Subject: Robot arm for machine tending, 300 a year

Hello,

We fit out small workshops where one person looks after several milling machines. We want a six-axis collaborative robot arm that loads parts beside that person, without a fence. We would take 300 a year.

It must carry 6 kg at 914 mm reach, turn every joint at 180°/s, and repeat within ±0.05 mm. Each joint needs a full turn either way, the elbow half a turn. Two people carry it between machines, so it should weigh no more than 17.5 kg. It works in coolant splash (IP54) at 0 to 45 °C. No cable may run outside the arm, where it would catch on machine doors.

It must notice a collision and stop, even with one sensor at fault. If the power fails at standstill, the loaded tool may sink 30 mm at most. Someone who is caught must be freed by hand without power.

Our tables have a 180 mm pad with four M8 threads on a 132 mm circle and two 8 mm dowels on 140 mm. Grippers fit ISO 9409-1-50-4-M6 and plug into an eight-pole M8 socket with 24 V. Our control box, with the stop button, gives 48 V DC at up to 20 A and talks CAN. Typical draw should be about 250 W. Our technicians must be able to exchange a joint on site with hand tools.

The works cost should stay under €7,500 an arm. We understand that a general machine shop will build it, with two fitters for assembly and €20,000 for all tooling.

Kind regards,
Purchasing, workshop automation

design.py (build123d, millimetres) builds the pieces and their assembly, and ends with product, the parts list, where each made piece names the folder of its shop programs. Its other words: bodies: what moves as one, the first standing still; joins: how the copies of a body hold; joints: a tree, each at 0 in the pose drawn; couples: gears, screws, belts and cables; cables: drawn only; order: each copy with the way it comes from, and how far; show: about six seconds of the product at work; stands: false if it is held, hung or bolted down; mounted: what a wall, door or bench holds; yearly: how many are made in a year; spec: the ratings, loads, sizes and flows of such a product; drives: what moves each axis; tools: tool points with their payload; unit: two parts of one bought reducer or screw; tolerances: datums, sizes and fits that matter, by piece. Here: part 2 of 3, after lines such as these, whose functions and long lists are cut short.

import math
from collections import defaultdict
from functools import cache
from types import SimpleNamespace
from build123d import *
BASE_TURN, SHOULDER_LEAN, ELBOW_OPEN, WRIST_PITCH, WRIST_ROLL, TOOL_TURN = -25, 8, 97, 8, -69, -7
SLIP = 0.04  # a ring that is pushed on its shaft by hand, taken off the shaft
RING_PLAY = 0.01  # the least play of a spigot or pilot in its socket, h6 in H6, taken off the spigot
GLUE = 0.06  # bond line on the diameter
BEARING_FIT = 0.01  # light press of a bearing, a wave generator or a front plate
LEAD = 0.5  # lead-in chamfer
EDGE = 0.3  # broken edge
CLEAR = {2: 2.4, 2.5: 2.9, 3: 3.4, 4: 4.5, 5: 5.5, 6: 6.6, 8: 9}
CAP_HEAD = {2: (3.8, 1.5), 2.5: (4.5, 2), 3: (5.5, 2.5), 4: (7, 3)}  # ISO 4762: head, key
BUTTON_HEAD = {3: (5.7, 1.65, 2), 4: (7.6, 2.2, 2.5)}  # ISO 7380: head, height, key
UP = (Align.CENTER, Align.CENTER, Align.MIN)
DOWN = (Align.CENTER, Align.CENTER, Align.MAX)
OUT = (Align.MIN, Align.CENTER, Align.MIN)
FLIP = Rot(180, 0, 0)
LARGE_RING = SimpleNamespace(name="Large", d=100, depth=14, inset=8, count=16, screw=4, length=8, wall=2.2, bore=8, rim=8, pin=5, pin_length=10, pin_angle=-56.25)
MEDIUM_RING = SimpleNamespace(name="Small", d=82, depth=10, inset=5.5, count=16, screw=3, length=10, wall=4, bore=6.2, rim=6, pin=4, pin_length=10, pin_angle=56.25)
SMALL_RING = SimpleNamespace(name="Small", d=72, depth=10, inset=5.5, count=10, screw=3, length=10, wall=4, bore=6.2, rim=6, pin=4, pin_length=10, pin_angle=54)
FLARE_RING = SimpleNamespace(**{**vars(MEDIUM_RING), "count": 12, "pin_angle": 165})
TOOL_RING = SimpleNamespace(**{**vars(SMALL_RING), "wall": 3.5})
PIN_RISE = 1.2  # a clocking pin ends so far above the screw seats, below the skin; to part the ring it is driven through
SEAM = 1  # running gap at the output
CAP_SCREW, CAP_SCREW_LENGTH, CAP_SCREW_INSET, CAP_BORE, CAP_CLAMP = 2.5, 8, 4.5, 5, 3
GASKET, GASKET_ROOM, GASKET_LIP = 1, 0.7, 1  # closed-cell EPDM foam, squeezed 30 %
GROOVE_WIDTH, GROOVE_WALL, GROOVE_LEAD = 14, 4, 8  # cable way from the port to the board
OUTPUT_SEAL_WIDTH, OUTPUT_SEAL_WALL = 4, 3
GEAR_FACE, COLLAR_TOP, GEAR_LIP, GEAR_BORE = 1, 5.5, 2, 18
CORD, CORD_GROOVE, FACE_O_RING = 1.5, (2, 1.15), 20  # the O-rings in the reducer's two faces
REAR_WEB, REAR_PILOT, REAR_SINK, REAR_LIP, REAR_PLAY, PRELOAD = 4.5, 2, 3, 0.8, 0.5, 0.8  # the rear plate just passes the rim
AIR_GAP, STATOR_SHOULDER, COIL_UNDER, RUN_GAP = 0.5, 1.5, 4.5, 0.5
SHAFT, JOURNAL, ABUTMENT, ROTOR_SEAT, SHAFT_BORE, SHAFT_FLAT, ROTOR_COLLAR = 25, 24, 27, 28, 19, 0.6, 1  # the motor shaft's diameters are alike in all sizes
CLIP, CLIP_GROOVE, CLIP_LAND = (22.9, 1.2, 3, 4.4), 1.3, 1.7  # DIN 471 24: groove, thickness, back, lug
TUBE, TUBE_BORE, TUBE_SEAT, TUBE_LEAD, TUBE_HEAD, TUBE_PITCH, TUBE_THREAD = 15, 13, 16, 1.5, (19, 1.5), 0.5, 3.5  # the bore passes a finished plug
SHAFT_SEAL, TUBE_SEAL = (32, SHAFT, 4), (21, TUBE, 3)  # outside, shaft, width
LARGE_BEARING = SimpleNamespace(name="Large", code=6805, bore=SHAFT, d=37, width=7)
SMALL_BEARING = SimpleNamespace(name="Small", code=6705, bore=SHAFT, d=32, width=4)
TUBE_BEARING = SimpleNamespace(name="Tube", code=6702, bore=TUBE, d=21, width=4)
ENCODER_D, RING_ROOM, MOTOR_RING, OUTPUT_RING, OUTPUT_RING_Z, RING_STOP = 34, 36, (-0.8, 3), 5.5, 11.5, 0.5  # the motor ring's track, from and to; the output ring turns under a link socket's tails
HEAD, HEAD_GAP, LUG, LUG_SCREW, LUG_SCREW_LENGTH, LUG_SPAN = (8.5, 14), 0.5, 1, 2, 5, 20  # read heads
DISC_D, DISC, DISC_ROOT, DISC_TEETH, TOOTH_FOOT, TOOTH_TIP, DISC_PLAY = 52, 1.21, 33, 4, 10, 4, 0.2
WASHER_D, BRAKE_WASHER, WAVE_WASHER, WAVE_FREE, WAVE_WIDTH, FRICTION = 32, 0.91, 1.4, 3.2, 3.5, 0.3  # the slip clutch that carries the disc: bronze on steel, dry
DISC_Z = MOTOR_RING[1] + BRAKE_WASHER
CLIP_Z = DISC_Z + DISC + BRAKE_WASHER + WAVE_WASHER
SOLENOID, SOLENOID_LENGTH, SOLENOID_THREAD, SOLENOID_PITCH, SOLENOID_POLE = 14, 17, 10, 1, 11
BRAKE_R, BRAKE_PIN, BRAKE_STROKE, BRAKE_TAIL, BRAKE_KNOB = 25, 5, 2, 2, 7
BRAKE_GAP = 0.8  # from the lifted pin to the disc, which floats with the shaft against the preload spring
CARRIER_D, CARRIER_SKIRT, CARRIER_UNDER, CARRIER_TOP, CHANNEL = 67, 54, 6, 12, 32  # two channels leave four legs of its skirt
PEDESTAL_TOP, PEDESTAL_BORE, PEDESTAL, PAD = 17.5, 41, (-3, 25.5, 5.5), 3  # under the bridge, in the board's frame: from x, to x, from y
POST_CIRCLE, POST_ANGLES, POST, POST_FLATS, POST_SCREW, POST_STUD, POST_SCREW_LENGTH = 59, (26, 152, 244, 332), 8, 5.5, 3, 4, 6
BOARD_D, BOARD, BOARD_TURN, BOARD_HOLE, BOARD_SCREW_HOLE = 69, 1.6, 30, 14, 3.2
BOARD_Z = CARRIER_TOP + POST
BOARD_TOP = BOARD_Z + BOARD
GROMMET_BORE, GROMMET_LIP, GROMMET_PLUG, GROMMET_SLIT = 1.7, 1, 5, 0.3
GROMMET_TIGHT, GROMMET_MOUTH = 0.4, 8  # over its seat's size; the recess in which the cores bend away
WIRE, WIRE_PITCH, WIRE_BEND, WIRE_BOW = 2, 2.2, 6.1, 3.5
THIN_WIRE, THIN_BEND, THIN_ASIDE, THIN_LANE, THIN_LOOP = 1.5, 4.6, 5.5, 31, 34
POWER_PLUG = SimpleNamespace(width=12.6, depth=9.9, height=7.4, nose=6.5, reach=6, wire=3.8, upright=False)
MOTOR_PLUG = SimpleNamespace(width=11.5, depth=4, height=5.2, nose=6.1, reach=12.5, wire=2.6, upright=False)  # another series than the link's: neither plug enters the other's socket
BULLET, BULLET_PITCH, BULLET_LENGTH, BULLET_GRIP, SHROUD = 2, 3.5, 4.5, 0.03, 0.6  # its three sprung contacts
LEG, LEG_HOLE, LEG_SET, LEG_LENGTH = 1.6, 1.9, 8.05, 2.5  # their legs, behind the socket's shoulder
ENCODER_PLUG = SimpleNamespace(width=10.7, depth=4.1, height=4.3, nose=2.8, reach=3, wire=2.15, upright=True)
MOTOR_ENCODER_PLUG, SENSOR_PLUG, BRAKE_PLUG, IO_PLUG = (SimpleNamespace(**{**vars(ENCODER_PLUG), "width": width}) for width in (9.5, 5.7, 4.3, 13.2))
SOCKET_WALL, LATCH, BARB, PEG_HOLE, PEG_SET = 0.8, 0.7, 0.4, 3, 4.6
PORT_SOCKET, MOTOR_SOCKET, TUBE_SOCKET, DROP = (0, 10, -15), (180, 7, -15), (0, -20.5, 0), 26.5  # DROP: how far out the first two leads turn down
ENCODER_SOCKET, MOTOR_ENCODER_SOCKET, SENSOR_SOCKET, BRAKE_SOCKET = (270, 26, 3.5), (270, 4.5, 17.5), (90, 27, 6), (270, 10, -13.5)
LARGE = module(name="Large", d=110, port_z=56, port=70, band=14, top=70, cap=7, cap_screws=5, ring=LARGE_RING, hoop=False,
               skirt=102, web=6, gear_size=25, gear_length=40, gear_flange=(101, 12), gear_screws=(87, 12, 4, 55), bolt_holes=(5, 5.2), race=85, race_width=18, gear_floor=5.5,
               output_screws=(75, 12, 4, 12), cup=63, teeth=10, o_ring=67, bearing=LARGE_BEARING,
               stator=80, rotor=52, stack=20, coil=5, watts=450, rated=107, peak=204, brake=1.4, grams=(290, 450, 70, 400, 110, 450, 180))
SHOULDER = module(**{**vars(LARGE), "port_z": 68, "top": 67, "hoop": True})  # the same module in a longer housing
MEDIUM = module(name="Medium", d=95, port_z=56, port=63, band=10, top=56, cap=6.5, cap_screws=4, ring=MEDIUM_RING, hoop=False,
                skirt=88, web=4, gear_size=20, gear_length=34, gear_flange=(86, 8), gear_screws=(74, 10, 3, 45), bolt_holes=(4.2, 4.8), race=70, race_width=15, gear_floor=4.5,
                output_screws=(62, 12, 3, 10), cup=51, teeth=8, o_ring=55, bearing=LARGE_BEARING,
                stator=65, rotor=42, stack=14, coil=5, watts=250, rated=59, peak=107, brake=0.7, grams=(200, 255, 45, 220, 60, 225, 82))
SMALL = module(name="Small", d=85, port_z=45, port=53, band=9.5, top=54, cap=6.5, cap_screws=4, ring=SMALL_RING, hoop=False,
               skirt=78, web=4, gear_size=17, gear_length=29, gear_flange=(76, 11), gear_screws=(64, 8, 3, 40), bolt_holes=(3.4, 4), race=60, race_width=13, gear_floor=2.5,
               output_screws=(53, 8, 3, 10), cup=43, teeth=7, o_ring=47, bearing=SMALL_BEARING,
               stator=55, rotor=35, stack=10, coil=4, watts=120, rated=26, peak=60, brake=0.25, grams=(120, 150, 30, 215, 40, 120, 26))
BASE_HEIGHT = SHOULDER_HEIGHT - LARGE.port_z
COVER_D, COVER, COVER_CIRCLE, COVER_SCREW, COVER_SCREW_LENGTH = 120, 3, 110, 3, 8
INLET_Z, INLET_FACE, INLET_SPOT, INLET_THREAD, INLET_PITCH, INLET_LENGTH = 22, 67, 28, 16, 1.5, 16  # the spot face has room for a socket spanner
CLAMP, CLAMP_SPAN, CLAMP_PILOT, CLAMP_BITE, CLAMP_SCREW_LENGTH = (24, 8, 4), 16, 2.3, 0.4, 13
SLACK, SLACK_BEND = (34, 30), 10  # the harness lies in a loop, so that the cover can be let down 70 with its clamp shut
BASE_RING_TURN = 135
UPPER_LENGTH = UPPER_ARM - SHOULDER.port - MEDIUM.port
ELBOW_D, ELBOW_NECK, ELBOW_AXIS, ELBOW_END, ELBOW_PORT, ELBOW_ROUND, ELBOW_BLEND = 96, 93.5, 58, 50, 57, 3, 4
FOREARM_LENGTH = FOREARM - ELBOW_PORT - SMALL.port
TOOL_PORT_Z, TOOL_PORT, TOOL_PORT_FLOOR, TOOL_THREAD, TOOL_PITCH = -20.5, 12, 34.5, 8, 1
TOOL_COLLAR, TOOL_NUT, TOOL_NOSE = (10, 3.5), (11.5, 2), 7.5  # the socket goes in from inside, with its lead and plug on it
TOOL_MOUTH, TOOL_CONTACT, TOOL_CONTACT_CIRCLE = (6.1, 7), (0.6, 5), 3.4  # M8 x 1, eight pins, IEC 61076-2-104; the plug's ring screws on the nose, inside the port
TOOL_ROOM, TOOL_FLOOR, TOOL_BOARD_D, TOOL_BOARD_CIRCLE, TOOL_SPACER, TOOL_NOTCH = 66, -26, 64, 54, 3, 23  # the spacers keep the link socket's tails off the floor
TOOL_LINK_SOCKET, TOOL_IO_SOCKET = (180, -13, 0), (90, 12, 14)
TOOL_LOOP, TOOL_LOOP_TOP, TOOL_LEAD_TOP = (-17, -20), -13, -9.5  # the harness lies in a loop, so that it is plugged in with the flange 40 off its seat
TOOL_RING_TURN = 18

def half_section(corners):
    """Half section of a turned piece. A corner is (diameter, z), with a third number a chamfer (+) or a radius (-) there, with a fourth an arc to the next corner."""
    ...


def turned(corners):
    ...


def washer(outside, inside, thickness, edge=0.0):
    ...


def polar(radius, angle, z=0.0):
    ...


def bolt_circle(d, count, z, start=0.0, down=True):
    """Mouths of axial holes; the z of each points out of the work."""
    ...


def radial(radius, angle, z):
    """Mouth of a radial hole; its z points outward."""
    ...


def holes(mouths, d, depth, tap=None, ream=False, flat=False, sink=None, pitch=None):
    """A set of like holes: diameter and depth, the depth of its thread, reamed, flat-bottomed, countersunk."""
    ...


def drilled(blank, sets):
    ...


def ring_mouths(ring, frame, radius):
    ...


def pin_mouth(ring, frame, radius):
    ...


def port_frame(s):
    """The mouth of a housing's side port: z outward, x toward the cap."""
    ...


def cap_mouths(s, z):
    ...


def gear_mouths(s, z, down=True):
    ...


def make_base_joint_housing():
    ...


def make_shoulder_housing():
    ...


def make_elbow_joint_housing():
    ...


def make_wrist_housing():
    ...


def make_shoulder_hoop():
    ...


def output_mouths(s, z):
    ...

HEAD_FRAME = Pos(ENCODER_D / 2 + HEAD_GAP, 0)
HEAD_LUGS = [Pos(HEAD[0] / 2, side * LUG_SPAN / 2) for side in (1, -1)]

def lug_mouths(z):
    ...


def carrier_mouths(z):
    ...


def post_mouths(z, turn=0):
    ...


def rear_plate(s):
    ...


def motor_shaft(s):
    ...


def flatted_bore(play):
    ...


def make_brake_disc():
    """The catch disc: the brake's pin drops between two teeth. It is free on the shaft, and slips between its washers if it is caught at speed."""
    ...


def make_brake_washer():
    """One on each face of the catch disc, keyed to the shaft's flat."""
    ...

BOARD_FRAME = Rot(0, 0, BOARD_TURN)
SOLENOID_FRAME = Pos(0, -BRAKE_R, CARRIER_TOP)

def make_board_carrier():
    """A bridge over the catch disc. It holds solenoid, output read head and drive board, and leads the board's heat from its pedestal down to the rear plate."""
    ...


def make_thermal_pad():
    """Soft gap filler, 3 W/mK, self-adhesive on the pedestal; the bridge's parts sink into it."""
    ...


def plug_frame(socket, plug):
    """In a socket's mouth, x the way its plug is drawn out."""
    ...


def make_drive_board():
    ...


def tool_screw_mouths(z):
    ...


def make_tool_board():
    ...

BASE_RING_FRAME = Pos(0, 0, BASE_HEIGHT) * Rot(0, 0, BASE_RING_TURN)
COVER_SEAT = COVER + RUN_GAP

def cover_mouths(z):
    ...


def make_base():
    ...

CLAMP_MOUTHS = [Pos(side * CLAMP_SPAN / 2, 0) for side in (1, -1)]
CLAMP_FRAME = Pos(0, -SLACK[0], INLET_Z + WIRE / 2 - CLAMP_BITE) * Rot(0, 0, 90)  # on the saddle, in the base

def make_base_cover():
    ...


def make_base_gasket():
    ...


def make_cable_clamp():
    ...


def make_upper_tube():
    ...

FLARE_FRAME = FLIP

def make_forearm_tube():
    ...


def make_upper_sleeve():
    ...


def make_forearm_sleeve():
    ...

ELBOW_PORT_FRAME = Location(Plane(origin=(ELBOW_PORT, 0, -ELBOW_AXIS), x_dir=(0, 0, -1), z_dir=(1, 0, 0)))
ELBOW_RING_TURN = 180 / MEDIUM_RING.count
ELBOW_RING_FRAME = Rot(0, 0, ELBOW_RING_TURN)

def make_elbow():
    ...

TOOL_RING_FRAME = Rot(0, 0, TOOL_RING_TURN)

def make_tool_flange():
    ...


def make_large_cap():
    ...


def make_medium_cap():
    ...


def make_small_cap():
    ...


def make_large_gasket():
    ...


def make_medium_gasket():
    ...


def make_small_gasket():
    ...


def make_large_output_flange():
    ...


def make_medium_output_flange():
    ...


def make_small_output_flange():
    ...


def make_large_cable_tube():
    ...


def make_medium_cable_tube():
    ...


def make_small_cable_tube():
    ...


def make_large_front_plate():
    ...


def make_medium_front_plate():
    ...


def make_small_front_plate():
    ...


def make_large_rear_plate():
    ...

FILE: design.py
def make_medium_rear_plate():
    return rear_plate(MEDIUM)


def make_small_rear_plate():
    return rear_plate(SMALL)


def make_large_motor_shaft():
    return motor_shaft(LARGE)


def make_medium_motor_shaft():
    return motor_shaft(MEDIUM)


def make_small_motor_shaft():
    return motor_shaft(SMALL)


# ================================================================ bought parts
# Screws, pins, bearings, shaft seals and circlips have their standard's sizes; reducers, motors, output seals, wave washers, encoders and solenoids are ordered to these.
@cache
def screw(d, length, button=False):
    """ISO 4762 cap screw or ISO 7380 button head screw."""
    if button:
        head, height, key = BUTTON_HEAD[d]
        crown = [(head, 0), (head, 0.15 * height, 0, -0.6 * head), (1.25 * key, height)]
    else:
        (head, key), height = CAP_HEAD[d], d
        crown = [(head, 0), (head, height, 0.08 * d)]
    with BuildPart() as piece:
        revolve(half_section([(0, -length), (d, -length, 0.12 * d), (d, 0), *crown, (0, height)]), Axis.Z)
        with BuildSketch(Plane.XY.offset(height)):
            RegularPolygon(key / 2, 6, major_radius=False)
        extrude(amount=-0.58 * height, mode=Mode.SUBTRACT)
    return piece.part


def make_cover_screw():
    """ISO 10642."""
    head, key = 6.72, 2
    with BuildPart() as piece:
        revolve(half_section([(0, -COVER_SCREW_LENGTH), (COVER_SCREW, -COVER_SCREW_LENGTH, EDGE), (COVER_SCREW, (COVER_SCREW - head) / 2), (head, 0), (0, 0)]), Axis.Z)
        with BuildSketch():
            RegularPolygon(key / 2, 6, major_radius=False)
        extrude(amount=-1.3, mode=Mode.SUBTRACT)
    return piece.part


def make_clamp_screw():
    """Pan head tapping screw 2.9 x 13."""
    tip = -CLAMP_SCREW_LENGTH
    with BuildPart() as piece:
        revolve(half_section([(0, tip), (0.6, tip), (2.9, tip + 2.3), (2.9, 0), (5.5, 0), (5.5, 2.4, -1), (0, 2.4)]), Axis.Z)
        with Locations(Pos(0, 0, 2.4), Pos(0, 0, 2.4) * Rot(0, 0, 90)):
            Box(2.8, 0.6, 1.3, align=DOWN, mode=Mode.SUBTRACT)
    return piece.part


def dowel(ring):
    """ISO 2338 m6."""
    d = ring.pin + BEARING_FIT
    return turned([(0, 0), (d, 0, 0.4), (d, ring.pin_length, 0.4), (0, ring.pin_length)])


def make_standoff():
    with BuildPart() as piece:
        with BuildSketch():
            RegularPolygon(POST_FLATS / 2, 6, major_radius=False)
        extrude(amount=POST)
        Cylinder(POST_SCREW / 2, POST_STUD, align=DOWN)
        with Locations((0, 0, POST)):
            Hole(POST_SCREW / 2, POST_SCREW_LENGTH)
    return piece.part


def o_ring(inside):
    with BuildPart() as piece:
        Torus((inside + CORD) / 2, CORD / 2)
    return piece.part


def cord_groove(inside, face, into):
    """The corners of an O-ring's groove in a face, from the inside outward; into: 1 where the metal lies above the face."""
    outside, floor = inside + 2 * CORD_GROOVE[0], face + into * CORD_GROOVE[1]
    return [(inside, face), (inside, floor), (outside, floor), (outside, face)]


def gear_bearing_outer(s):
    """The crossed roller bearing lies round the cup: that gives a race as large as the hat type's, and leaves the cup its full length."""
    bore, outside, start, end, top = s.race + 0.1, s.gear_flange[0] - 1, COLLAR_TOP + 1, GEAR_FACE + s.race_width, s.gear_end - s.gear_flange[1]
    return turned([(bore, start), (outside, start, LEAD), (outside, top), (s.race + 7, top), (s.race + 7, end), (bore, end)])


def gear_output_holes(s):
    thread, length = s.output_screws[2:]
    return holes(output_mouths(s, GEAR_FACE), thread, length - s.web + 1.5, tap=length - s.web + 1.5, flat=True)


def gear_bearing_inner(s):
    d, end, floor = s.race - RING_PLAY, GEAR_FACE + s.race_width, GEAR_FACE + s.gear_floor
    blank = turned([(GEAR_BORE, GEAR_FACE), *cord_groove(FACE_O_RING, GEAR_FACE, 1), (d, GEAR_FACE, LEAD), (d, end), (s.cup + 2, end), (s.cup + 2, floor), (GEAR_BORE, floor)])
    return drilled(blank, [gear_output_holes(s)])


def flexspline(s):
    boss, start, end, wall = round(0.62 * s.cup), GEAR_FACE + s.gear_floor, s.gear_end - RUN_GAP, 0.6
    return turned([(GEAR_BORE, start), (boss, start), (boss, start + 1.5), (s.cup, start + 1.5, -1.5), (s.cup, end), (s.cup - 2 * wall, end),
                   (s.cup - 2 * wall, start + 1.5 + wall, wall - 1.5), (boss, start + 1.5 + wall), (boss, start + 3), (GEAR_BORE, start + 3)])


def spline_holes(s):
    thread, length = s.gear_screws[2:]
    depth = length - (s.deck - s.gear_end) + 1.5
    return holes(gear_mouths(s, s.gear_end), thread, depth, tap=depth, flat=True)


def circular_spline(s):
    flange, start, lip, bore = s.gear_flange[0] - RING_PLAY, s.gear_end - s.gear_flange[1], s.gear_end + GEAR_LIP, s.cup + 0.1
    blank = turned([(bore, start), (flange, start, EDGE), (flange, lip, LEAD), (s.front_pilot, lip, EDGE), (s.front_pilot, s.gear_end), *cord_groove(s.o_ring, s.gear_end, -1)[::-1], (bore, s.gear_end)])
    return drilled(blank, [spline_holes(s)])


def wave_generator(s):
    """The cam with its thin ball bearing."""
    d, start, end = s.cup - 1.3, s.cam_start, s.gear_end - 1
    race = [(d - 3, end), (d - 3, end - 1), (d - 11, end - 1), (d - 11, end)]
    with BuildPart() as piece:
        revolve(half_section([(0, start), (d, start, EDGE), (d, end, EDGE), *race, (0, end)]), Axis.Z)
        extrude(flatted_bore(0), amount=s.gear_end, mode=Mode.SUBTRACT)
    return piece.part


def stator(s):
    bore, coil, end = s.rotor + 2 * AIR_GAP, s.stator - COIL_UNDER, s.stack
    return turned([(bore, 0), (bore + 2, 0), (bore + 2, -s.coil, -1.5), (coil, -s.coil, -1.5), (coil, 0), (s.stator - GLUE, 0, EDGE), (s.stator - GLUE, end, LEAD), (coil, end),
                   (coil, end + s.coil, -1.5), (bore + 2, end + s.coil, -1.5), (bore + 2, end), (bore, end)])


def rotor(s):
    return washer(s.rotor, ROTOR_SEAT, s.stack, LEAD)


def race_d(b):
    return b.bore + 0.32 * (b.d - b.bore)


def raceway(b, play):
    """The inner ring's groove; the row of balls that runs in it is drawn with the outer ring."""
    d, middle, half = race_d(b) + 2 * play, b.width / 2, 0.18 * b.width - play
    return [(d, middle - half), (d - 1.2, middle, -half), (d, middle + half)]


def bearing_inner(b):
    return turned([(b.bore, 0, EDGE), (race_d(b), 0), *raceway(b, 0), (race_d(b), b.width), (b.bore, b.width, EDGE)])


def bearing_outer(b):
    row = raceway(b, 0.02)
    return turned([(row[0][0], 0), (b.d, 0, EDGE), (b.d, b.width, EDGE), (row[0][0], b.width), *row[::-1]])


def lip_seal(outside, shaft, width):
    heel = outside - 2.4
    return turned([(outside, 0, EDGE), (outside, width, EDGE), (shaft + 1, width), (shaft - 0.2, 1.2), (shaft - 0.2, 0.6), (shaft + 1.4, 0.6), (shaft + 2.4, width - 1), (heel, width - 1), (heel, 0)])


def output_seal(s):
    return lip_seal(s.skirt, s.collar - RING_PLAY, OUTPUT_SEAL_WIDTH)


def preload_spring(b):
    # as fitted, its waves not drawn
    return washer(b.d - 1, b.d - 4, PRELOAD)


def wave_washer():
    # as fitted, its waves not drawn
    return washer(JOURNAL + 2 * WAVE_WIDTH, JOURNAL + 0.2, WAVE_WASHER)


def make_circlip():
    """DIN 471: widest at its back, with two eyes for the pliers."""
    groove, thickness, back_width, lug = CLIP
    eyes = [Pos(polar((groove + lug) / 2 - 0.1, side * 15)) for side in (1, -1)]
    with BuildPart() as piece:
        with BuildSketch():
            with Locations((-back_width / 4, 0)):
                Circle(groove / 2 + 0.75 * back_width)
            with Locations(*eyes):
                Circle(lug / 2 + 0.1)
                Circle(0.23 * lug, mode=Mode.SUBTRACT)
            Circle(groove / 2, mode=Mode.SUBTRACT)
            Rectangle(groove, 2, align=(Align.MIN, Align.CENTER), mode=Mode.SUBTRACT)
        extrude(amount=thickness)
    return piece.part


def make_motor_encoder_ring():
    """Keyed to the shaft's flat; the clutch's spring holds its hub on the rear bearing."""
    start, end = MOTOR_RING
    with BuildPart() as piece:
        revolve(half_section([(0, -REAR_SINK), (ABUTMENT, -REAR_SINK), (ABUTMENT, start), (ENCODER_D, start, EDGE), (ENCODER_D, end, EDGE), (0, end)]), Axis.Z)
        extrude(flatted_bore(0), amount=REAR_SINK + end, both=True, mode=Mode.SUBTRACT)
    return piece.part


def make_output_encoder_ring():
    """Centred on the cable tube's ground shank, and screwed down on its end with a pin spanner."""
    stop = OUTPUT_RING - RING_STOP
    blank = turned([(TUBE, 0, EDGE), (ENCODER_D, 0, EDGE), (ENCODER_D, OUTPUT_RING, EDGE), (TUBE_BORE, OUTPUT_RING, -EDGE), (TUBE_BORE, stop), (TUBE, stop)])
    return drilled(blank, [holes(bolt_circle((TUBE + ENCODER_D) / 2, 2, OUTPUT_RING), 2.5, 3, flat=True)])


def read_head(height):
    with BuildPart() as piece:
        Box(*HEAD, height, align=OUT)
        with BuildSketch():
            with Locations((HEAD[0] / 2, 0)):
                SlotCenterToCenter(LUG_SPAN, 5, rotation=90)
            with Locations(*HEAD_LUGS):
                Circle(CLEAR[LUG_SCREW] / 2, mode=Mode.SUBTRACT)
        extrude(amount=LUG)
    return piece.part


def make_brake_solenoid():
    """An iron-clad tube with two spanner flats; its threaded nose guides the pin down to the disc. z = 0 on the carrier."""
    nose, guide, neck = CARRIER_UNDER - CARRIER_TOP, BRAKE_PIN + SLIP, BRAKE_TAIL + 0.2
    with BuildPart() as piece:
        revolve(half_section([(guide, nose), (SOLENOID_THREAD, nose, LEAD), (SOLENOID_THREAD, 0), (SOLENOID, 0), (SOLENOID, SOLENOID_LENGTH, LEAD), (neck, SOLENOID_LENGTH),
                              (neck, SOLENOID_POLE), (guide, SOLENOID_POLE)]), Axis.Z)
        with Locations(*[(0, side * SOLENOID / 2, SOLENOID_LENGTH) for side in (1, -1)]):
            Box(SOLENOID, 2, 4, align=DOWN, mode=Mode.SUBTRACT)
    return piece.part


def make_brake_pin():
    """Drawn held up by its coil, as when the arm is powered; its spring, in the solenoid, throws it between the disc's teeth. With the cap off, the knob lifts it by hand."""
    tip, stop = DISC_Z + DISC + BRAKE_GAP - CARRIER_TOP, SOLENOID_LENGTH + BRAKE_STROKE
    return turned([(0, tip), (BRAKE_PIN, tip, 0.2), (BRAKE_PIN, SOLENOID_POLE), (BRAKE_TAIL, SOLENOID_POLE), (BRAKE_TAIL, stop), (2 * BRAKE_TAIL, stop), (2 * BRAKE_TAIL, stop + 1.5),
                   (BRAKE_KNOB, stop + 1.5), (BRAKE_KNOB, stop + 3, -0.5), (0, stop + 3)])


def split_grommet(corners):
    """A tight hole for each core, in a row along y. It is slit through them, so that it goes round a finished lead; its seat shuts it on the cores."""
    with BuildPart() as piece:
        revolve(half_section(corners), Axis.Z)
        with GridLocations(0, WIRE_PITCH, 1, 3):
            Hole(GROMMET_BORE / 2)
        with Locations((0, -WIRE_PITCH)):
            Box(GROMMET_SLIT, BOARD_HOLE, 4 * GROMMET_PLUG, align=(Align.CENTER, Align.MIN, Align.CENTER), mode=Mode.SUBTRACT)
    return piece.part


def make_grommet():
    lip, waist, top = BOARD_HOLE + 2 * GROMMET_LIP, BOARD_HOLE + GROMMET_TIGHT, BOARD + GROMMET_LIP
    return split_grommet([(0, -GROMMET_LIP), (lip, -GROMMET_LIP, -0.6), (lip, 0), (waist, 0), (waist, BOARD), (lip, BOARD), (lip, top, -0.6),
                          (GROMMET_MOUTH, top, -0.6), (GROMMET_MOUTH, BOARD), (0, BOARD)])


def make_tube_grommet():
    lip, plug = TUBE_HEAD[0] - 1, TUBE_BORE + GROMMET_TIGHT
    return split_grommet([(0, -GROMMET_LIP), (lip, -GROMMET_LIP, -0.6), (lip, 0), (plug, 0), (plug, GROMMET_PLUG, LEAD), (0, GROMMET_PLUG)])


def board_socket(p):
    """A shrouded header with a key rib and the ramp for its plug's latch."""
    with BuildPart() as piece:
        with Locations((-p.depth, 0)):
            Box(p.depth, p.width, p.height, align=OUT)
        with Locations((-p.nose, 0, SOCKET_WALL)):
            Box(p.nose, p.width - 2 * SOCKET_WALL, p.height - 2 * SOCKET_WALL, align=OUT, mode=Mode.SUBTRACT)
        with Locations((-p.nose, p.width / 2 - SOCKET_WALL, SOCKET_WALL)):
            Box(p.nose, 1.2, 0.6, align=OUT)
        with BuildSketch(Plane.XZ):
            Polygon((-1.5, p.height), (0, p.height), (-1.5, p.height + BARB), align=None)
        extrude(amount=1.2, both=True)
    return piece.part


def cable_plug(p):
    low, arm = SOCKET_WALL + 0.05, p.height + BARB + 0.05
    with BuildPart() as piece:
        with Locations((-p.nose, 0, low)):
            Box(p.nose + p.reach, p.width - 2 * low, p.height - 2 * low, align=OUT)
        with Locations((-p.nose, p.width / 2 - low, low)):
            Box(p.nose + p.reach, 1.3, 0.65, align=OUT, mode=Mode.SUBTRACT)
        with BuildSketch(Plane.XZ):
            Polygon((p.reach, p.height - low), (p.reach, arm + LATCH), (-3, arm + LATCH), (-3, arm), (-2.2, p.height + 0.02), (-1.55, p.height + 0.02), (-1.55, arm),
                    (p.reach - 1, arm), (p.reach - 1, p.height - low), align=None)
        extrude(amount=1.2, both=True)
    return piece.part


def motor_nose(play):
    """Across the motor socket's nose: two cut corners key it."""
    p = MOTOR_PLUG
    with BuildSketch() as nose:
        with Locations((0, p.height / 2)):
            Rectangle(p.width - 2 * SHROUD + play, p.height - 2 * SHROUD + play)
        chamfer(nose.vertices().group_by(Axis.X)[0], 1)
    return Plane.YZ * nose.sketch


def bullets(d):
    """Across the three contacts."""
    with BuildSketch() as contacts:
        with Locations((0, MOTOR_PLUG.wire)):
            with GridLocations(BULLET_PITCH, 0, 3, 1):
                Circle(d / 2)
    return Plane.YZ * contacts.sketch


def make_motor_socket():
    """Amass MR30PW-FB; x = 0 at the shoulder that its plug butts on."""
    p = MOTOR_PLUG
    with BuildPart() as piece:
        with Locations((-p.depth, 0)):
            Box(p.depth, p.width, p.height, align=OUT)
        extrude(motor_nose(0), amount=p.nose)
        chamfer(piece.faces().sort_by(Axis.X)[-1].edges(), EDGE)
        extrude(bullets(BULLET), amount=p.nose, mode=Mode.SUBTRACT)
        extrude(bullets(BULLET), amount=-LEG_SET - BULLET / 2)
        with Locations((-LEG_SET, 0, p.wire)):
            with GridLocations(0, BULLET_PITCH, 1, 3):
                Cylinder(LEG / 2, p.wire + LEG_LENGTH, align=DOWN)
    return piece.part


def make_motor_plug():
    """Amass MR30-M with its sheath: the shroud goes over the socket's nose, and the split pins hold by their spring."""
    p = MOTOR_PLUG
    with BuildPart() as piece:
        Box(p.reach, p.width, p.height, align=OUT)
        extrude(motor_nose(0.1), amount=p.nose + 0.1, mode=Mode.SUBTRACT)
        extrude(Pos(p.nose - BULLET_LENGTH, 0) * bullets(BULLET + BULLET_GRIP), amount=BULLET_LENGTH + 1)
    return piece.part


def contact_face(nose, height, poles):
    """What a round socket's mouth and its contacts take out of its nose."""
    with BuildPart() as room:
        with Locations((0, 0, height)):
            Cylinder(0.38 * nose, 1, align=DOWN)
            with PolarLocations(0.25 * nose, poles):
                Cylinder(0.05 * nose, 3.5, align=DOWN)
    return room.part


def make_arm_socket():
    """It screws into the base; z = 0 under its hexagon."""
    nose, height = 17, 14
    with BuildPart() as piece:
        Cylinder(INLET_THREAD / 2, INLET_LENGTH, align=DOWN)
        with BuildSketch():
            RegularPolygon(19 / 2, 6, major_radius=False)
        extrude(amount=3)
        Cylinder(nose / 2, height, align=UP)
        add(contact_face(nose, height, 5), mode=Mode.SUBTRACT)
    return piece.part


TOOL_WALL = TOOL_PORT_FLOOR - math.sqrt(TOOL_ROOM ** 2 - TOOL_COLLAR[0] ** 2) / 2  # from the nut's seat to where the collar bears


def make_tool_socket():
    """z = 0 under its nut; one pin stands in the middle, seven round it."""
    collar, rear, mouth, floor = TOOL_COLLAR[0], -TOOL_WALL - TOOL_COLLAR[1], TOOL_MOUTH[0], TOOL_NOSE - TOOL_MOUTH[1]
    with BuildPart() as piece:
        revolve(half_section([(0, rear), (collar, rear, LEAD), (collar, -TOOL_WALL), (TOOL_THREAD, -TOOL_WALL), (TOOL_THREAD, TOOL_NOSE, EDGE), (mouth, TOOL_NOSE), (mouth, floor), (0, floor)]), Axis.Z)
        with BuildSketch(Plane.XY.offset(floor)):
            Circle(TOOL_CONTACT[0] / 2)
            with PolarLocations(TOOL_CONTACT_CIRCLE / 2, 7):
                Circle(TOOL_CONTACT[0] / 2)
        extrude(amount=TOOL_CONTACT[1])
    return piece.part


def make_tool_socket_nut():
    """Round, with two slots for a tube key, as it lies sunk."""
    outside, height = TOOL_NUT
    with BuildPart() as piece:
        add(washer(outside, TOOL_THREAD, height))
        with Locations((0, 0, height / 2)):
            Box(outside, 1.5, height, align=UP, mode=Mode.SUBTRACT)
    return piece.part


def make_board_spacer():
    return washer(6, BOARD_SCREW_HOLE, TOOL_SPACER)


# ================================================================ where the modules stand: J1 to J6, each with its output flange
BASE_AT = Rot(0, 0, BASE_TURN)
J1 = Pos(0, 0, BASE_HEIGHT) * Rot(0, 0, 90)
J2 = J1 * port_frame(LARGE) * Rot(0, 0, SHOULDER_LEAN)
UPPER_AT = J2 * port_frame(SHOULDER)
UPPER_END = UPPER_AT * Pos(0, 0, UPPER_LENGTH) * FLIP
J3 = UPPER_END * port_frame(MEDIUM).inverse()
ELBOW_AT = J3 * Rot(0, 0, ELBOW_OPEN)
FOREARM_AT = ELBOW_AT * ELBOW_PORT_FRAME
FOREARM_END = FOREARM_AT * Pos(0, 0, FOREARM_LENGTH) * FLIP
J4 = FOREARM_END * port_frame(SMALL).inverse()
J5 = J4 * Rot(0, 0, WRIST_PITCH) * port_frame(SMALL).inverse()
J6 = J5 * Rot(0, 0, WRIST_ROLL) * port_frame(SMALL).inverse()
TOOL_AT = J6 * Rot(0, 0, TOOL_TURN)
TOOL_BOARD_AT = TOOL_AT * Pos(0, 0, TOOL_FLOOR + TOOL_SPACER)


def axis(name, size, housing_name, at, flange_at, link, output, sense, angle, travel=360, lay=0):
    """link carries the housing, output the flange; sense is 1 where the housing is the moving side; angle: the pose from the axis' zero; lay: the tube grommet's turn in the flange."""
    return SimpleNamespace(name=name, s=size, housing=housing_name, at=at, flange_at=flange_at, link=link, output=output, rotor=f"{name} rotor", brake=f"{name} brake",
                           disc=f"{name} brake disc", sense=sense, range=[-travel - angle, travel - angle], lay=lay)


AXES = [axis("J1", LARGE, "Base joint housing", J1, BASE_AT * BASE_RING_FRAME, "shoulder", "base", 1, 0, lay=-BASE_RING_TURN),
        axis("J2", SHOULDER, "Shoulder housing", J2, J1 * port_frame(LARGE), "upper arm", "shoulder", 1, SHOULDER_LEAN),
        axis("J3", MEDIUM, "Elbow joint housing", J3, ELBOW_AT * ELBOW_RING_FRAME, "upper arm", "forearm", -1, ELBOW_OPEN - 180, travel=180, lay=-ELBOW_RING_TURN),
        axis("J4", SMALL, "Wrist housing", J4, J5 * port_frame(SMALL), "forearm", "wrist 1", -1, WRIST_PITCH),
        axis("J5", SMALL, "Wrist housing", J5, J6 * port_frame(SMALL), "wrist 1", "wrist 2", -1, WRIST_ROLL),
        axis("J6", SMALL, "Wrist housing", J6, TOOL_AT * TOOL_RING_FRAME, "wrist 2", "tool", -1, TOOL_TURN, lay=90 - TOOL_RING_TURN)]

# ================================================================ copies, bodies, joins and the order of assembly
places, bodies, joins = defaultdict(list), defaultdict(list, base=[]), []


def point(frame, *local):
    return [round(v, 3) for v in (frame * Pos(*local)).position]


def way(frame, *local):
    return [round(v, 5) for v in (frame * Pos(*local)).position - frame.position]


def put(piece, at, body):
    places[piece].append(at)
    bodies[body].append(f"{piece}-{len(places[piece])}")
    return bodies[body][-1]


def step(copies, frame=None, z=1, travel=0):
    """The copies come along the frame's z, from above (1) or below (-1)."""
    copies = [copies] if isinstance(copies, str) else copies
    return {"put": copies, "from": way(frame, 0, 0, z), "travel": travel} if frame else {"put": copies}


def group(name, steps, frame, z, travel):
    return [{"group": name, "steps": steps}, step("@" + name, frame, z, travel)]


def screwed(piece, frame, mouths, body, z, travel):
    return step([put(piece, frame * mouth, body) for mouth in mouths], frame, z, travel)


def ring_steps(ring, frame, body, socket, finish="bright"):
    """The clocking pin first, then the screws crosswise; they draw the socket tight on the spigot, and friction carries the load."""
    # anaerobic sealant on the spigot, with the screws' thread lock, closes the ring against splashes; its film is not drawn
    pin_at = pin_mouth(ring, frame, ring.d / 2 + ring.wall + PIN_RISE)
    pin = put(f"{ring.name} clocking pin", pin_at * Pos(0, 0, -ring.pin_length), body)
    joins.append([pin, socket, "glue"])
    seats = ring_mouths(ring, frame, ring.d / 2 + ring.wall)
    crosswise = [seats[k + half] for k in range(ring.count // 2) for half in (0, ring.count // 2)]
    return [step(pin, pin_at, 1, 20)] + [step(put(f"{ring.name} {finish} ring screw, thread lock", seat, body), seat, 1, 20) for seat in crosswise]


def connector(kind, plug, face, socket, board, body):
    """A socket soldered to a board, and the step in which its plug goes in."""
    at = face * plug_frame(socket, plug)
    header, mate = put(f"{kind} socket", at, body), put(f"{kind} plug", at, body)
    joins.extend([[header, board, "solder"], [mate, header, "press" if plug is MOTOR_PLUG else "snap"]])
    return header, step(mate, face, 1, 30) if plug.upright else {"put": [mate], "path": [way(at, plug.nose + 0.5, 0, 0), way(at, 0, 0, 30)]}


def bearing(b, frame, inner_body, outer_body):
    return [put(f"{b.name} bearing inner ring", frame, inner_body), put(f"{b.name} bearing outer ring", frame, outer_body)]


def drive_steps(j):
    """Motor shaft, front plate and reducer, built aside as one cartridge."""
    s, at, out, n, link = j.s, j.at, j.flange_at, j.s.name, j.link
    high = lambda z: at * Pos(0, 0, z)
    j.shaft, j.magnets = put(f"{n} motor shaft", at, j.rotor), put(f"{n} rotor", high(s.stack_start), j.rotor)
    front, rear = (bearing(s.bearing, high(z), j.rotor, link) for z in (s.front_bearing, s.rear_bearing))
    steady, inner_seal = bearing(TUBE_BEARING, high(s.shaft_end - TUBE_BEARING.width), j.output, j.rotor), put("Tube seal", high(s.shaft_start), j.rotor)
    shield, seal = put(f"{n} front plate", at, link), put("Shaft seal", high(s.gear_end), link)
    # The front bearing is pressed into its plate first, by the outer ring. A sleeve through the plate's bore then presses the inner ring on the shaft, and the seal
    # goes in last, with the plate's rim on the anvil: no press force passes through the balls
    steps = [step(j.shaft), step(j.magnets, at, -1, 50), step(rear, at, 1, 25), step(steady, at, 1, 8), step(inner_seal, at, -1, 8),
             *group(f"{j.name} front plate", [step(shield), step(front, at, 1, 12)], at, -1, 35), step(seal, at, -1, 25)]

    j.generator, clip = put(f"{n} wave generator", at, j.rotor), put("Circlip", high(s.cam_start - CLIP[1]), j.rotor)
    spline, j.cup = put(f"{n} circular spline", at, link), put(f"{n} flexspline", out, j.output)
    gear = [spline, put(f"{n} output bearing outer ring", at, link), put(f"{n} output bearing inner ring", out, j.output), j.cup]
    cord = put(f"{n} gear O-ring", high(s.gear_end - CORD_GROOVE[1] / 2), link)
    steps += [step(j.generator, at, -1, 20), step(clip, at, -1, 8), *group(f"{j.name} reducer", [step(gear), step(cord, at, 1, 8)], at, -1, 30)]
    # The wave generator's thrust, 165 N at most, goes to the front plate's web one way, and through the preload spring, which lies flat after 0.3, to the rear plate the other
    joins.extend([[j.magnets, j.shaft, "glue"], [front[0], j.shaft, "press"], [rear[0], j.shaft, "press"], [steady[1], j.shaft, "press"], [inner_seal, j.shaft, "press"],
                  [seal, shield, "press"], [front[1], shield, "press"], [j.generator, j.shaft, "press"], [clip, j.shaft, "snap"], [shield, spline, "press"]])
    return steps


def bay_steps(j):
    """From the deck up: motor encoder, clutch, the carrier with the brake, output encoder, board."""
    n, link, deck = j.s.name, j.link, j.at * Pos(0, 0, j.s.deck)
    high = lambda z: deck * Pos(0, 0, z)
    head = lambda name, z: [step(put(name, high(z) * HEAD_FRAME, link), deck, 1, 55), screwed("Lug screw, thread lock", deck, lug_mouths(z + LUG), link, 1, 55)]
    steps = [step(put("Motor encoder ring", deck, j.rotor), deck, 1, 55), *head("Motor read head", 0)]
    clutch = (("Brake washer", MOTOR_RING[1]), ("Brake disc", DISC_Z), ("Brake washer", DISC_Z + DISC), (f"{n} wave washer", CLIP_Z - WAVE_WASHER), ("Circlip", CLIP_Z))
    stack = [put(piece, high(z), j.disc if piece == "Brake disc" else j.rotor) for piece, z in clutch]
    j.clutch = stack[1:3]
    steps += [step(copy, deck, 1, 55) for copy in stack]

    carrier, pad = put("Board carrier", deck, link), put("Thermal pad", high(PEDESTAL_TOP), link)
    j.solenoid = [put("Brake solenoid", deck * SOLENOID_FRAME, link), put("Brake pin", deck * SOLENOID_FRAME, j.brake)]
    steps += group(f"{j.name} carrier", [step(carrier), step(j.solenoid, deck, 1, 20), screwed("Board standoff", deck, post_mouths(CARRIER_TOP), link, 1, 20), step(pad, deck, 1, 20)], deck, 1, 55)
    steps += [screwed("Carrier screw, thread lock", deck, carrier_mouths(CARRIER_TOP), link, 1, 55),
              step(put("Output encoder ring", j.flange_at * Pos(0, 0, j.s.deck + OUTPUT_RING_Z), j.output), deck, 1, 45), *head("Output read head", CARRIER_TOP)]

    board, face = put("Drive board", high(BOARD_Z) * BOARD_FRAME, link), high(BOARD_TOP) * BOARD_FRAME
    sockets = (("Link", POWER_PLUG, PORT_SOCKET), ("Link", POWER_PLUG, TUBE_SOCKET), ("Motor", MOTOR_PLUG, MOTOR_SOCKET), ("Encoder", ENCODER_PLUG, ENCODER_SOCKET),
               ("Motor encoder", MOTOR_ENCODER_PLUG, MOTOR_ENCODER_SOCKET), ("Sensor", SENSOR_PLUG, SENSOR_SOCKET), ("Brake", BRAKE_PLUG, BRAKE_SOCKET))
    fitted = [connector(*c, face, socket, board, link) for *c, socket in sockets]
    steps += group(f"{j.name} board", [step(board), step([header for header, _ in fitted], deck, 1, 12)], deck, 1, 40)
    grommet = put("Grommet", high(BOARD_Z) * BOARD_FRAME, link)
    j.closing = [*[plugging for _, plugging in fitted[:2]], step(grommet, deck, 1, 30)]
    joins.extend([[stack[-1], j.shaft, "snap"], [pad, carrier, "glue"], [grommet, board, "snap"]])
    return [*steps, screwed("Board screw, thread lock", deck, post_mouths(BOARD_TOP), link, 1, 40), *[plugging for _, plugging in fitted[2:]]]

def build_module(j):
    """One joint module, built aside; its link plugs and its cap follow once it is on the arm. Only stator, rotor and the shoulder's hoop are bonded: it comes apart in the reverse order."""
    s, at, out, n, link, far = j.s, j.at, j.flange_at, j.s.name, j.link, j.s.seam + 20
    high = lambda z: at * Pos(0, 0, z)
    j.housing = put(j.housing, at, link)
    j.stator = put(f"{n} stator", high(s.stack_start), link)
    steps = [step(j.housing), step(j.stator, at, -1, far)]
    if s.hoop:
        hoop = put("Shoulder hoop", high(SEAM), link)
        steps.append(step(hoop, at, -1, 15))
        joins.append([hoop, j.housing, "glue"])
    steps += group(f"{j.name} drive", drive_steps(j), at, -1, far)
    steps += [step(put(f"{s.bearing.name} preload spring", high(s.deck - REAR_SINK), link), at, 1, 60), step(put(f"{n} rear plate", at, link), at, 1, 60),
              screwed(f"{n} gear screw, thread lock", at, gear_mouths(s, s.deck), link, 1, 105)]

    wiper, cord = put(f"{n} output seal", high(SEAM + RUN_GAP), link), put("Face O-ring", out * Pos(0, 0, GEAR_FACE + CORD_GROOVE[1] / 2), j.output)
    flange, tube = put(f"{n} output flange", out, j.output), put(f"{n} cable tube", out, j.output)
    steps += [step(wiper, at, -1, 12), step(cord, at, -1, 8), *group(f"{j.name} output", [step(flange), step(tube, at, -1, far)], at, -1, far),
              screwed(f"{n} output screw, thread lock", out, output_mouths(s, s.dish), j.output, -1, 35), *bay_steps(j)]
    grommet = put("Tube grommet", out * Pos(0, 0, s.mouth) * Rot(0, 0, j.lay), j.output)
    steps.append(step(grommet, at, -1, 20))  # with the lead that is threaded down the tube, plug first
    j.closing += [step(put(f"{n} gasket", high(s.seam - GASKET_ROOM), link), at, 1, 15), step(put(f"{n} cap", high(s.seam), link), at, 1, 15),
                  screwed("Cap screw, thread lock", high(s.seam), cap_mouths(s, CAP_CLAMP), link, 1, 20)]
    joins.extend([[j.stator, j.housing, "glue"], [wiper, j.housing, "press"], [tube, flange, "press"], [grommet, tube, "press"]])
    return {"group": j.name, "steps": steps}


def build_arm():
    order = [build_module(j) for j in AXES]
    j1, j2, j3, j4, j5, j6 = AXES
    base = put("Base", BASE_AT, "base")
    order += [{"group": "shoulder", "steps": [step("@J1"), step("@J2", J2, 1, 25), *ring_steps(LARGE_RING, j2.flange_at, "shoulder", j1.housing, "black")]},
              step(base), step(put("Arm socket", BASE_AT * radial(INLET_FACE, 90, INLET_Z), "base"), BASE_AT * radial(0, 90, 0), 1, 35),
              step("@shoulder", J1, 1, 25), *ring_steps(LARGE_RING, j1.flange_at, "base", base, "black")]
    clamp_at = BASE_AT * CLAMP_FRAME
    cover = [step(put("Base cover", BASE_AT * Pos(0, 0, RUN_GAP), "base")), step(put("Base gasket", BASE_AT * Pos(0, 0, COVER_SEAT), "base"), BASE_AT, 1, 25),
             step(put("Cable clamp", clamp_at, "base"), BASE_AT, 1, 10),
             screwed("Clamp screw", clamp_at * Pos(0, 0, CLAMP[2]), CLAMP_MOUTHS, "base", 1, 15)]
    order += [*group("base cover", cover, BASE_AT, -1, 35), screwed("Cover screw", BASE_AT, cover_mouths(RUN_GAP), "base", -1, 15)]

    upper, sleeve = put("Upper tube", UPPER_AT, "upper arm"), put("Upper sleeve", UPPER_END, "upper arm")
    joins.append([sleeve, upper, "glue"])
    order += [*group("upper tube", [step(upper), step(sleeve, UPPER_AT, 1, 35)], UPPER_AT, 1, 25), *ring_steps(LARGE_RING, UPPER_AT, "upper arm", j2.housing)]
    order += [step("@J3", UPPER_AT, 1, 20), *ring_steps(MEDIUM_RING, UPPER_END, "upper arm", j3.housing)]
    elbow = put("Elbow", ELBOW_AT, "forearm")
    order += [step(elbow, J3, -1, 20), *ring_steps(MEDIUM_RING, j3.flange_at, "forearm", elbow, "black")]
    forearm, sleeve = put("Forearm tube", FOREARM_AT, "forearm"), put("Forearm sleeve", FOREARM_END, "forearm")
    joins.append([sleeve, forearm, "glue"])
    order += [*group("forearm tube", [step(forearm), step(sleeve, FOREARM_AT, 1, 35)], FOREARM_AT, 1, 20), *ring_steps(FLARE_RING, FOREARM_AT * FLARE_FRAME, "forearm", forearm, "black")]
    order += [step("@J4", FOREARM_AT, 1, 20), *ring_steps(SMALL_RING, FOREARM_END, "forearm", j4.housing)]
    order += [step("@J5", J4, -1, 20), *ring_steps(SMALL_RING, j4.flange_at, "wrist 1", j5.housing)]
    order += [step("@J6", J5, -1, 20), *ring_steps(SMALL_RING, j5.flange_at, "wrist 2", j6.housing)]

    flange, board, face = put("Tool flange", TOOL_AT, "tool"), put("Tool board", TOOL_BOARD_AT, "tool"), TOOL_BOARD_AT * Pos(0, 0, BOARD)
    fitted = [connector("Link", POWER_PLUG, face, TOOL_LINK_SOCKET, board, "tool"), connector("Tool lead", IO_PLUG, face, TOOL_IO_SOCKET, board, "tool")]
    port = TOOL_AT * radial(TOOL_PORT_FLOOR, 180, TOOL_PORT_Z)
    tool = [step(flange), {"put": [put("Tool socket", port, "tool")], "path": [way(port, 0, 0, -15), way(TOOL_AT, 0, 0, 35)]}, step(put("Tool socket nut", port, "tool"), port, 1, 10),
            screwed("Board spacer", TOOL_AT, tool_screw_mouths(TOOL_FLOOR), "tool", 1, 35),
            *group("tool board", [step(board), step([header for header, _ in fitted], TOOL_AT, 1, 12)], TOOL_AT, 1, 35),
            screwed("Tool board screw, thread lock", face, tool_screw_mouths(0), "tool", 1, 35), *[plugging for _, plugging in fitted]]
    order += [*group("tool", tool, J6, -1, 20), *ring_steps(TOOL_RING, j6.flange_at, "tool", flange, "black")]
    return order + [closing for j in AXES for closing in j.closing]


order = build_arm()


# ================================================================ harness
def run(frame, body, corners, radius=WIRE_BEND, across=(0, 1, 0)):
    """Straights and bends through the corners: body, point, direction and the way across the flat bundle."""
    corners, marks = [Vector(c) for c in corners], []
    ways = [(b - a).normalized() for a, b in zip(corners, corners[1:])]
    for corner, before, after in zip(corners[1:], ways, ways[1:]):
        angle = math.radians(before.get_angle(after))
        lead, crown = radius * math.tan(angle / 2), radius / math.cos(angle / 2) - radius
        marks += [(corner - before * lead, before), (corner + (after - before).normalized() * crown, (before + after).normalized()), (corner + after * lead, after)]
    marks = [(corners[0], ways[0]), *marks, (corners[-1], ways[-1])]
    marks = [m for k, m in enumerate(marks) if k in (0, len(marks) - 1) or min((m[0] - marks[k - 1][0]).length, (m[0] - marks[-1][0]).length) > 0.5]
    return [(body, Vector(point(frame, *p)), Vector(way(frame, *d)), Vector(way(frame, *across))) for p, d in marks]


def back(marks):
    return [(body, p, -d, across) for body, p, d, across in reversed(marks)]


def level_run(frame, body, corners, radius):
    """The same for a bundle that lies flat round its bends."""
    return [(body, p, heading, Vector(way(frame, 0, 0, 1)).cross(heading).normalized()) for body, p, heading, _ in run(frame, body, corners, radius)]


def spliced(first, second, bow=0.0):
    """Two runs that meet along one straight, the bundle turning between them. With a bow it lies in a wave, 1.3 or more longer than the straight."""
    (near, start, heading, across), (far, end, _, target) = first[-1], second[0]
    twist = math.degrees(math.atan2(across.cross(target).dot(heading), across.dot(target)))
    between = []
    for body, share, side in ((near, 0.25, 1), (far, 0.75, -1)) if bow or abs(twist) > 100 else ():
        turned_across = across.rotate(Axis((0, 0, 0), heading), twist * share)
        between.append((body, start + (end - start) * share + heading.cross(turned_across) * side * bow, heading, turned_across))
    return first + between + second


def deck_of(j):
    return j.at * Pos(0, 0, j.s.deck)


def plug_back(frame, socket, plug):
    """Where a lead leaves its plug."""
    return Vector(point(frame * plug_frame(socket, plug), plug.reach, 0, plug.wire))


def drop_run(j, socket, plug, corners):
    """From a power plug, down its notch, and on through the corners, which are (radius, height over the deck)."""
    angle, out, aside = socket
    frame, top = deck_of(j) * Rot(0, 0, angle), BOARD_TOP + plug.wire
    bend = run(frame * BOARD_FRAME, j.link, [(out + plug.reach, aside, top), (DROP, aside, top), (DROP, aside, top - WIRE_BEND)])
    return bend + run(frame, j.link, [(r, 0, z) for r, z in [(math.hypot(DROP, aside), CARRIER_TOP + 3), *corners]])


def port_run(j, end=GROMMET_PLUG):
    """From the board, past carrier and rear plate, out along the port's axis and through the next joint's tube grommet."""
    s = j.s
    lane, axis_z = s.stator / 2 + GROOVE_WALL + 1.5, s.port_z - s.deck
    return drop_run(j, PORT_SOCKET, POWER_PLUG, [(math.hypot(DROP, PORT_SOCKET[2]), CARRIER_TOP - 1), (lane, 3), (lane, axis_z), (s.port + s.mouth + end, axis_z)])


def tube_run(j):
    """From the board down through its grommet; the loose length between that and the tube grommet takes up the joint's twist."""
    start = plug_back(Pos(0, 0, BOARD_TOP), TUBE_SOCKET, POWER_PLUG)
    return run(deck_of(j) * BOARD_FRAME, j.link, [start, (0, 0, start.Z), (0, 0, BOARD_Z - 2 * GROMMET_LIP)])


def cable(marks, d, colour, aside=0.0):
    return {"d": d, "finish": f"{colour} plastic", "through": [[body, [round(v, 2) for v in p + across * aside], [round(v, 4) for v in heading]] for body, p, heading, across in marks]}


def flat_bundle(marks, colours):
    return [cable(marks, WIRE, colour, (k - 1) * WIRE_PITCH) for k, colour in enumerate(colours)]


def module_leads(j):
    """The motor's three leads, and four thin ones that rise to the cap and loop down into their upright plugs."""
    s, back_of_head, coil = j.s, ENCODER_D / 2 + HEAD_GAP + HEAD[0], j.s.stack_end + j.s.coil - j.s.deck
    motor = drop_run(j, MOTOR_SOCKET, MOTOR_PLUG, [(math.hypot(DROP, MOTOR_SOCKET[2]), DISC_Z), (s.lead_r, -DISC_Z), (s.lead_r, coil)])
    from_head = lambda y, z: [(back_of_head, y, z), (THIN_LANE, y, z)]
    thin = ((from_head(THIN_ASIDE, MOTOR_RING[1] / 2), MOTOR_ENCODER_SOCKET, MOTOR_ENCODER_PLUG, "grey"), (from_head(-THIN_ASIDE, CARRIER_TOP + 2), ENCODER_SOCKET, ENCODER_PLUG, "grey"),
            ([(-s.lead_r, THIN_ASIDE, coil), (-s.lead_r, THIN_ASIDE, -DISC_Z), (-THIN_LANE, THIN_ASIDE, DISC_Z)], SENSOR_SOCKET, SENSOR_PLUG, "white"),
            ([point(SOLENOID_FRAME, THIN_WIRE - SOLENOID / 2, 0, SOLENOID_LENGTH)], BRAKE_SOCKET, BRAKE_PLUG, "black"))
    leads = flat_bundle(motor, ("yellow", "green", "blue"))
    for corners, socket, plug, colour in thin:
        end = plug_back(Pos(0, 0, BOARD_TOP) * BOARD_FRAME, socket, plug)
        leads.append(cable(back(run(deck_of(j), j.link, [*corners, (*corners[-1][:2], THIN_LOOP), (end.X, end.Y, THIN_LOOP), end], THIN_BEND)), THIN_WIRE, colour))
    return leads


def harness():
    j1, j2, j3, j4, j5, j6 = AXES
    (x, y), base = SLACK, BASE_AT * Rot(0, 0, 90)
    loop = level_run(base, "base", [(*corner, INLET_Z) for corner in ((INLET_FACE - INLET_LENGTH, 0), (x, 0), (x, y), (-x, y), (-x, -y), (0, -y), (0, -y / 2))], SLACK_BEND)
    riser = run(base, "base", [(0, -y / 2, INLET_Z), (0, 0, INLET_Z), (0, 0, BASE_HEIGHT + LARGE.mouth + GROMMET_PLUG)], SLACK_BEND, across=(-1, 0, 0))
    elbow = run(ELBOW_AT, "forearm", [(0, 0, MEDIUM.mouth + GROMMET_PLUG), (0, 0, -ELBOW_AXIS), (ELBOW_PORT, 0, -ELBOW_AXIS)], 30, across=(0, -1, 0))
    face, (x, y) = Pos(0, 0, TOOL_FLOOR + TOOL_SPACER + BOARD), TOOL_LOOP
    link_end, io_end = plug_back(face, TOOL_LINK_SOCKET, POWER_PLUG), plug_back(face, TOOL_IO_SOCKET, IO_PLUG)
    tool = level_run(TOOL_AT, "tool", [link_end, (x, 0, link_end.Z), (x, y, link_end.Z + 2), (0, y, TOOL_LOOP_TOP), (0, y / 2, TOOL_LOOP_TOP)], WIRE_BEND + WIRE_PITCH)
    tool += run(TOOL_AT, "tool", [(0, y / 2, TOOL_LOOP_TOP), (0, 0, TOOL_LOOP_TOP), (0, 0, SMALL.mouth + GROMMET_PLUG)], across=(-1, 0, 0))[1:]
    through = lambda marks, j: spliced(marks, back(tube_run(j)), WIRE_BOW)
    sections = [through(loop + riser[1:], j1), through(port_run(j1), j2), spliced(port_run(j2, 0), back(port_run(j3, 0))), spliced(port_run(j4, 0), through(back(elbow), j3)),
                through(port_run(j5), j4), through(port_run(j6), j5), through(tool, j6)]
    rear = TOOL_WALL + TOOL_COLLAR[1] - TOOL_PORT_FLOOR
    pigtail = run(TOOL_AT, "tool", [io_end, (io_end.X, io_end.Y, TOOL_LEAD_TOP), (rear + THIN_BEND, 0, TOOL_LEAD_TOP), (rear + THIN_BEND, 0, TOOL_PORT_Z), (rear, 0, TOOL_PORT_Z)], THIN_BEND)
    return [c for marks in sections for c in flat_bundle(marks, ("red", "black", "white"))] + [c for j in AXES for c in module_leads(j)] + [cable(pigtail, THIN_WIRE, "grey")]


def copies(piece, shape):
    return [at * shape for at in places[piece]]


if __name__ == "__main__":
    assembly = Compound(children=[
        *copies("Base", make_base()),  # Base
        *copies("Base cover", make_base_cover()),  # Base cover
        *copies("Base gasket", make_base_gasket()),  # Base gasket
        *copies("Cable clamp", make_cable_clamp()),  # Cable clamp
        *copies("Base joint housing", make_base_joint_housing()),  # Base joint housing
        *copies("Shoulder housing", make_shoulder_housing()),  # Shoulder housing
        *copies("Shoulder hoop", make_shoulder_hoop()),  # Shoulder hoop
        *copies("Upper tube", make_upper_tube()),  # Upper tube
        *copies("Upper sleeve", make_upper_sleeve()),  # Upper sleeve
        *copies("Elbow joint housing", make_elbow_joint_housing()),  # Elbow joint housing
        *copies("Elbow", make_elbow()),  # Elbow
        *copies("Forearm tube", make_forearm_tube()),  # Forearm tube
        *copies("Forearm sleeve", make_forearm_sleeve()),  # Forearm sleeve
        *copies("Wrist housing", make_wrist_housing()),  # Wrist housing
        *copies("Tool flange", make_tool_flange()),  # Tool flange
        *copies("Brake disc", make_brake_disc()),  # Brake disc
        *copies("Brake washer", make_brake_washer()),  # Brake washer
        *copies("Board carrier", make_board_carrier()),  # Board carrier
        *copies("Thermal pad", make_thermal_pad()),  # Thermal pad
        *copies("Drive board", make_drive_board()),  # Drive board
        *copies("Tool board", make_tool_board()),  # Tool board
        *copies("Large cap", make_large_cap()),  # Large cap
        *copies("Large gasket", make_large_gasket()),  # Large gasket
        *copies("Large output flange", make_large_output_flange()),  # Large output flange
        *copies("Large cable tube", make_large_cable_tube()),  # Large cable tube
        *copies("Large front plate", make_large_front_plate()),  # Large front plate
        *copies("Large rear plate", make_large_rear_plate()),  # Large rear plate
        *copies("Large motor shaft", make_large_motor_shaft()),  # Large motor shaft
        *copies("Large output bearing outer ring", gear_bearing_outer(LARGE)),  # Large output bearing outer ring
        *copies("Large output bearing inner ring", gear_bearing_inner(LARGE)),  # Large output bearing inner ring
        *copies("Large flexspline", flexspline(LARGE)),  # Large flexspline
        *copies("Large circular spline", circular_spline(LARGE)),  # Large circular spline
        *copies("Large wave generator", wave_generator(LARGE)),  # Large wave generator
        *copies("Large stator", stator(LARGE)),  # Large stator
        *copies("Large rotor", rotor(LARGE)),  # Large rotor
        *copies("Large output seal", output_seal(LARGE)),  # Large output seal
        *copies("Large gear O-ring", o_ring(LARGE.o_ring)),  # Large gear O-ring
        *copies("Large wave washer", wave_washer()),  # Large wave washer
        *copies("Large output screw, thread lock", screw(*LARGE.output_screws[2:])),  # Large output screw, thread lock
        *copies("Large gear screw, thread lock", screw(*LARGE.gear_screws[2:])),  # Large gear screw, thread lock
        *copies("Medium cap", make_medium_cap()),  # Medium cap
        *copies("Medium gasket", make_medium_gasket()),  # Medium gasket
        *copies("Medium output flange", make_medium_output_flange()),  # Medium output flange
        *copies("Medium cable tube", make_medium_cable_tube()),  # Medium cable tube
        *copies("Medium front plate", make_medium_front_plate()),  # Medium front plate
        *copies("Medium rear plate", make_medium_rear_plate()),  # Medium rear plate
        *copies("Medium motor shaft", make_medium_motor_shaft()),  # Medium motor shaft
        *copies("Medium output bearing outer ring", gear_bearing_outer(MEDIUM)),  # Medium output bearing outer ring
        *copies("Medium output bearing inner ring", gear_bearing_inner(MEDIUM)),  # Medium output bearing inner ring
        *copies("Medium flexspline", flexspline(MEDIUM)),  # Medium flexspline
        *copies("Medium circular spline", circular_spline(MEDIUM)),  # Medium circular spline
        *copies("Medium wave generator", wave_generator(MEDIUM)),  # Medium wave generator
        *copies("Medium stator", stator(MEDIUM)),  # Medium stator
        *copies("Medium rotor", rotor(MEDIUM)),  # Medium rotor
        *copies("Medium output seal", output_seal(MEDIUM)),  # Medium output seal
        *copies("Medium gear O-ring", o_ring(MEDIUM.o_ring)),  # Medium gear O-ring
        *copies("Medium wave washer", wave_washer()),  # Medium wave washer
        *copies("Medium output screw, thread lock", screw(*MEDIUM.output_screws[2:])),  # Medium output screw, thread lock
        *copies("Medium gear screw, thread lock", screw(*MEDIUM.gear_screws[2:])),  # Medium gear screw, thread lock
        *copies("Small cap", make_small_cap()),  # Small cap
        *copies("Small gasket", make_small_gasket()),  # Small gasket
        *copies("Small output flange", make_small_output_flange()),  # Small output flange
        *copies("Small cable tube", make_small_cable_tube()),  # Small cable tube
        *copies("Small front plate", make_small_front_plate()),  # Small front plate
        *copies("Small rear plate", make_small_rear_plate()),  # Small rear plate
        *copies("Small motor shaft", make_small_motor_shaft()),  # Small motor shaft
        *copies("Small output bearing outer ring", gear_bearing_outer(SMALL)),  # Small output bearing outer ring
        *copies("Small output bearing inner ring", gear_bearing_inner(SMALL)),  # Small output bearing inner ring
        *copies("Small flexspline", flexspline(SMALL)),  # Small flexspline
        *copies("Small circular spline", circular_spline(SMALL)),  # Small circular spline
        *copies("Small wave generator", wave_generator(SMALL)),  # Small wave generator
        *copies("Small stator", stator(SMALL)),  # Small stator
        *copies("Small rotor", rotor(SMALL)),  # Small rotor
        *copies("Small output seal", output_seal(SMALL)),  # Small output seal
        *copies("Small gear O-ring", o_ring(SMALL.o_ring)),  # Small gear O-ring
        *copies("Small wave washer", wave_washer()),  # Small wave washer
        *copies("Small output screw, thread lock", screw(*SMALL.output_screws[2:])),  # Small output screw, thread lock
        *copies("Small gear screw, thread lock", screw(*SMALL.gear_screws[2:])),  # Small gear screw, thread lock
        *copies("Large bearing inner ring", bearing_inner(LARGE_BEARING)),  # Large bearing inner ring
        *copies("Large bearing outer ring", bearing_outer(LARGE_BEARING)),  # Large bearing outer ring
        *copies("Large preload spring", preload_spring(LARGE_BEARING)),  # Large preload spring
        *copies("Small bearing inner ring", bearing_inner(SMALL_BEARING)),  # Small bearing inner ring
        *copies("Small bearing outer ring", bearing_outer(SMALL_BEARING)),  # Small bearing outer ring
        *copies("Small preload spring", preload_spring(SMALL_BEARING)),  # Small preload spring
        *copies("Tube bearing inner ring", bearing_inner(TUBE_BEARING)),  # Tube bearing inner ring
        *copies("Tube bearing outer ring", bearing_outer(TUBE_BEARING)),  # Tube bearing outer ring
        *copies("Shaft seal", lip_seal(*SHAFT_SEAL)),  # Shaft seal
        *copies("Tube seal", lip_seal(*TUBE_SEAL)),  # Tube seal
        *copies("Face O-ring", o_ring(FACE_O_RING)),  # Face O-ring
        *copies("Circlip", make_circlip()),  # Circlip
        *copies("Large bright ring screw, thread lock", screw(LARGE_RING.screw, LARGE_RING.length, button=True)),  # Large bright ring screw, thread lock
        *copies("Large black ring screw, thread lock", screw(LARGE_RING.screw, LARGE_RING.length, button=True)),  # Large black ring screw, thread lock
        *copies("Large clocking pin", dowel(LARGE_RING)),  # Large clocking pin
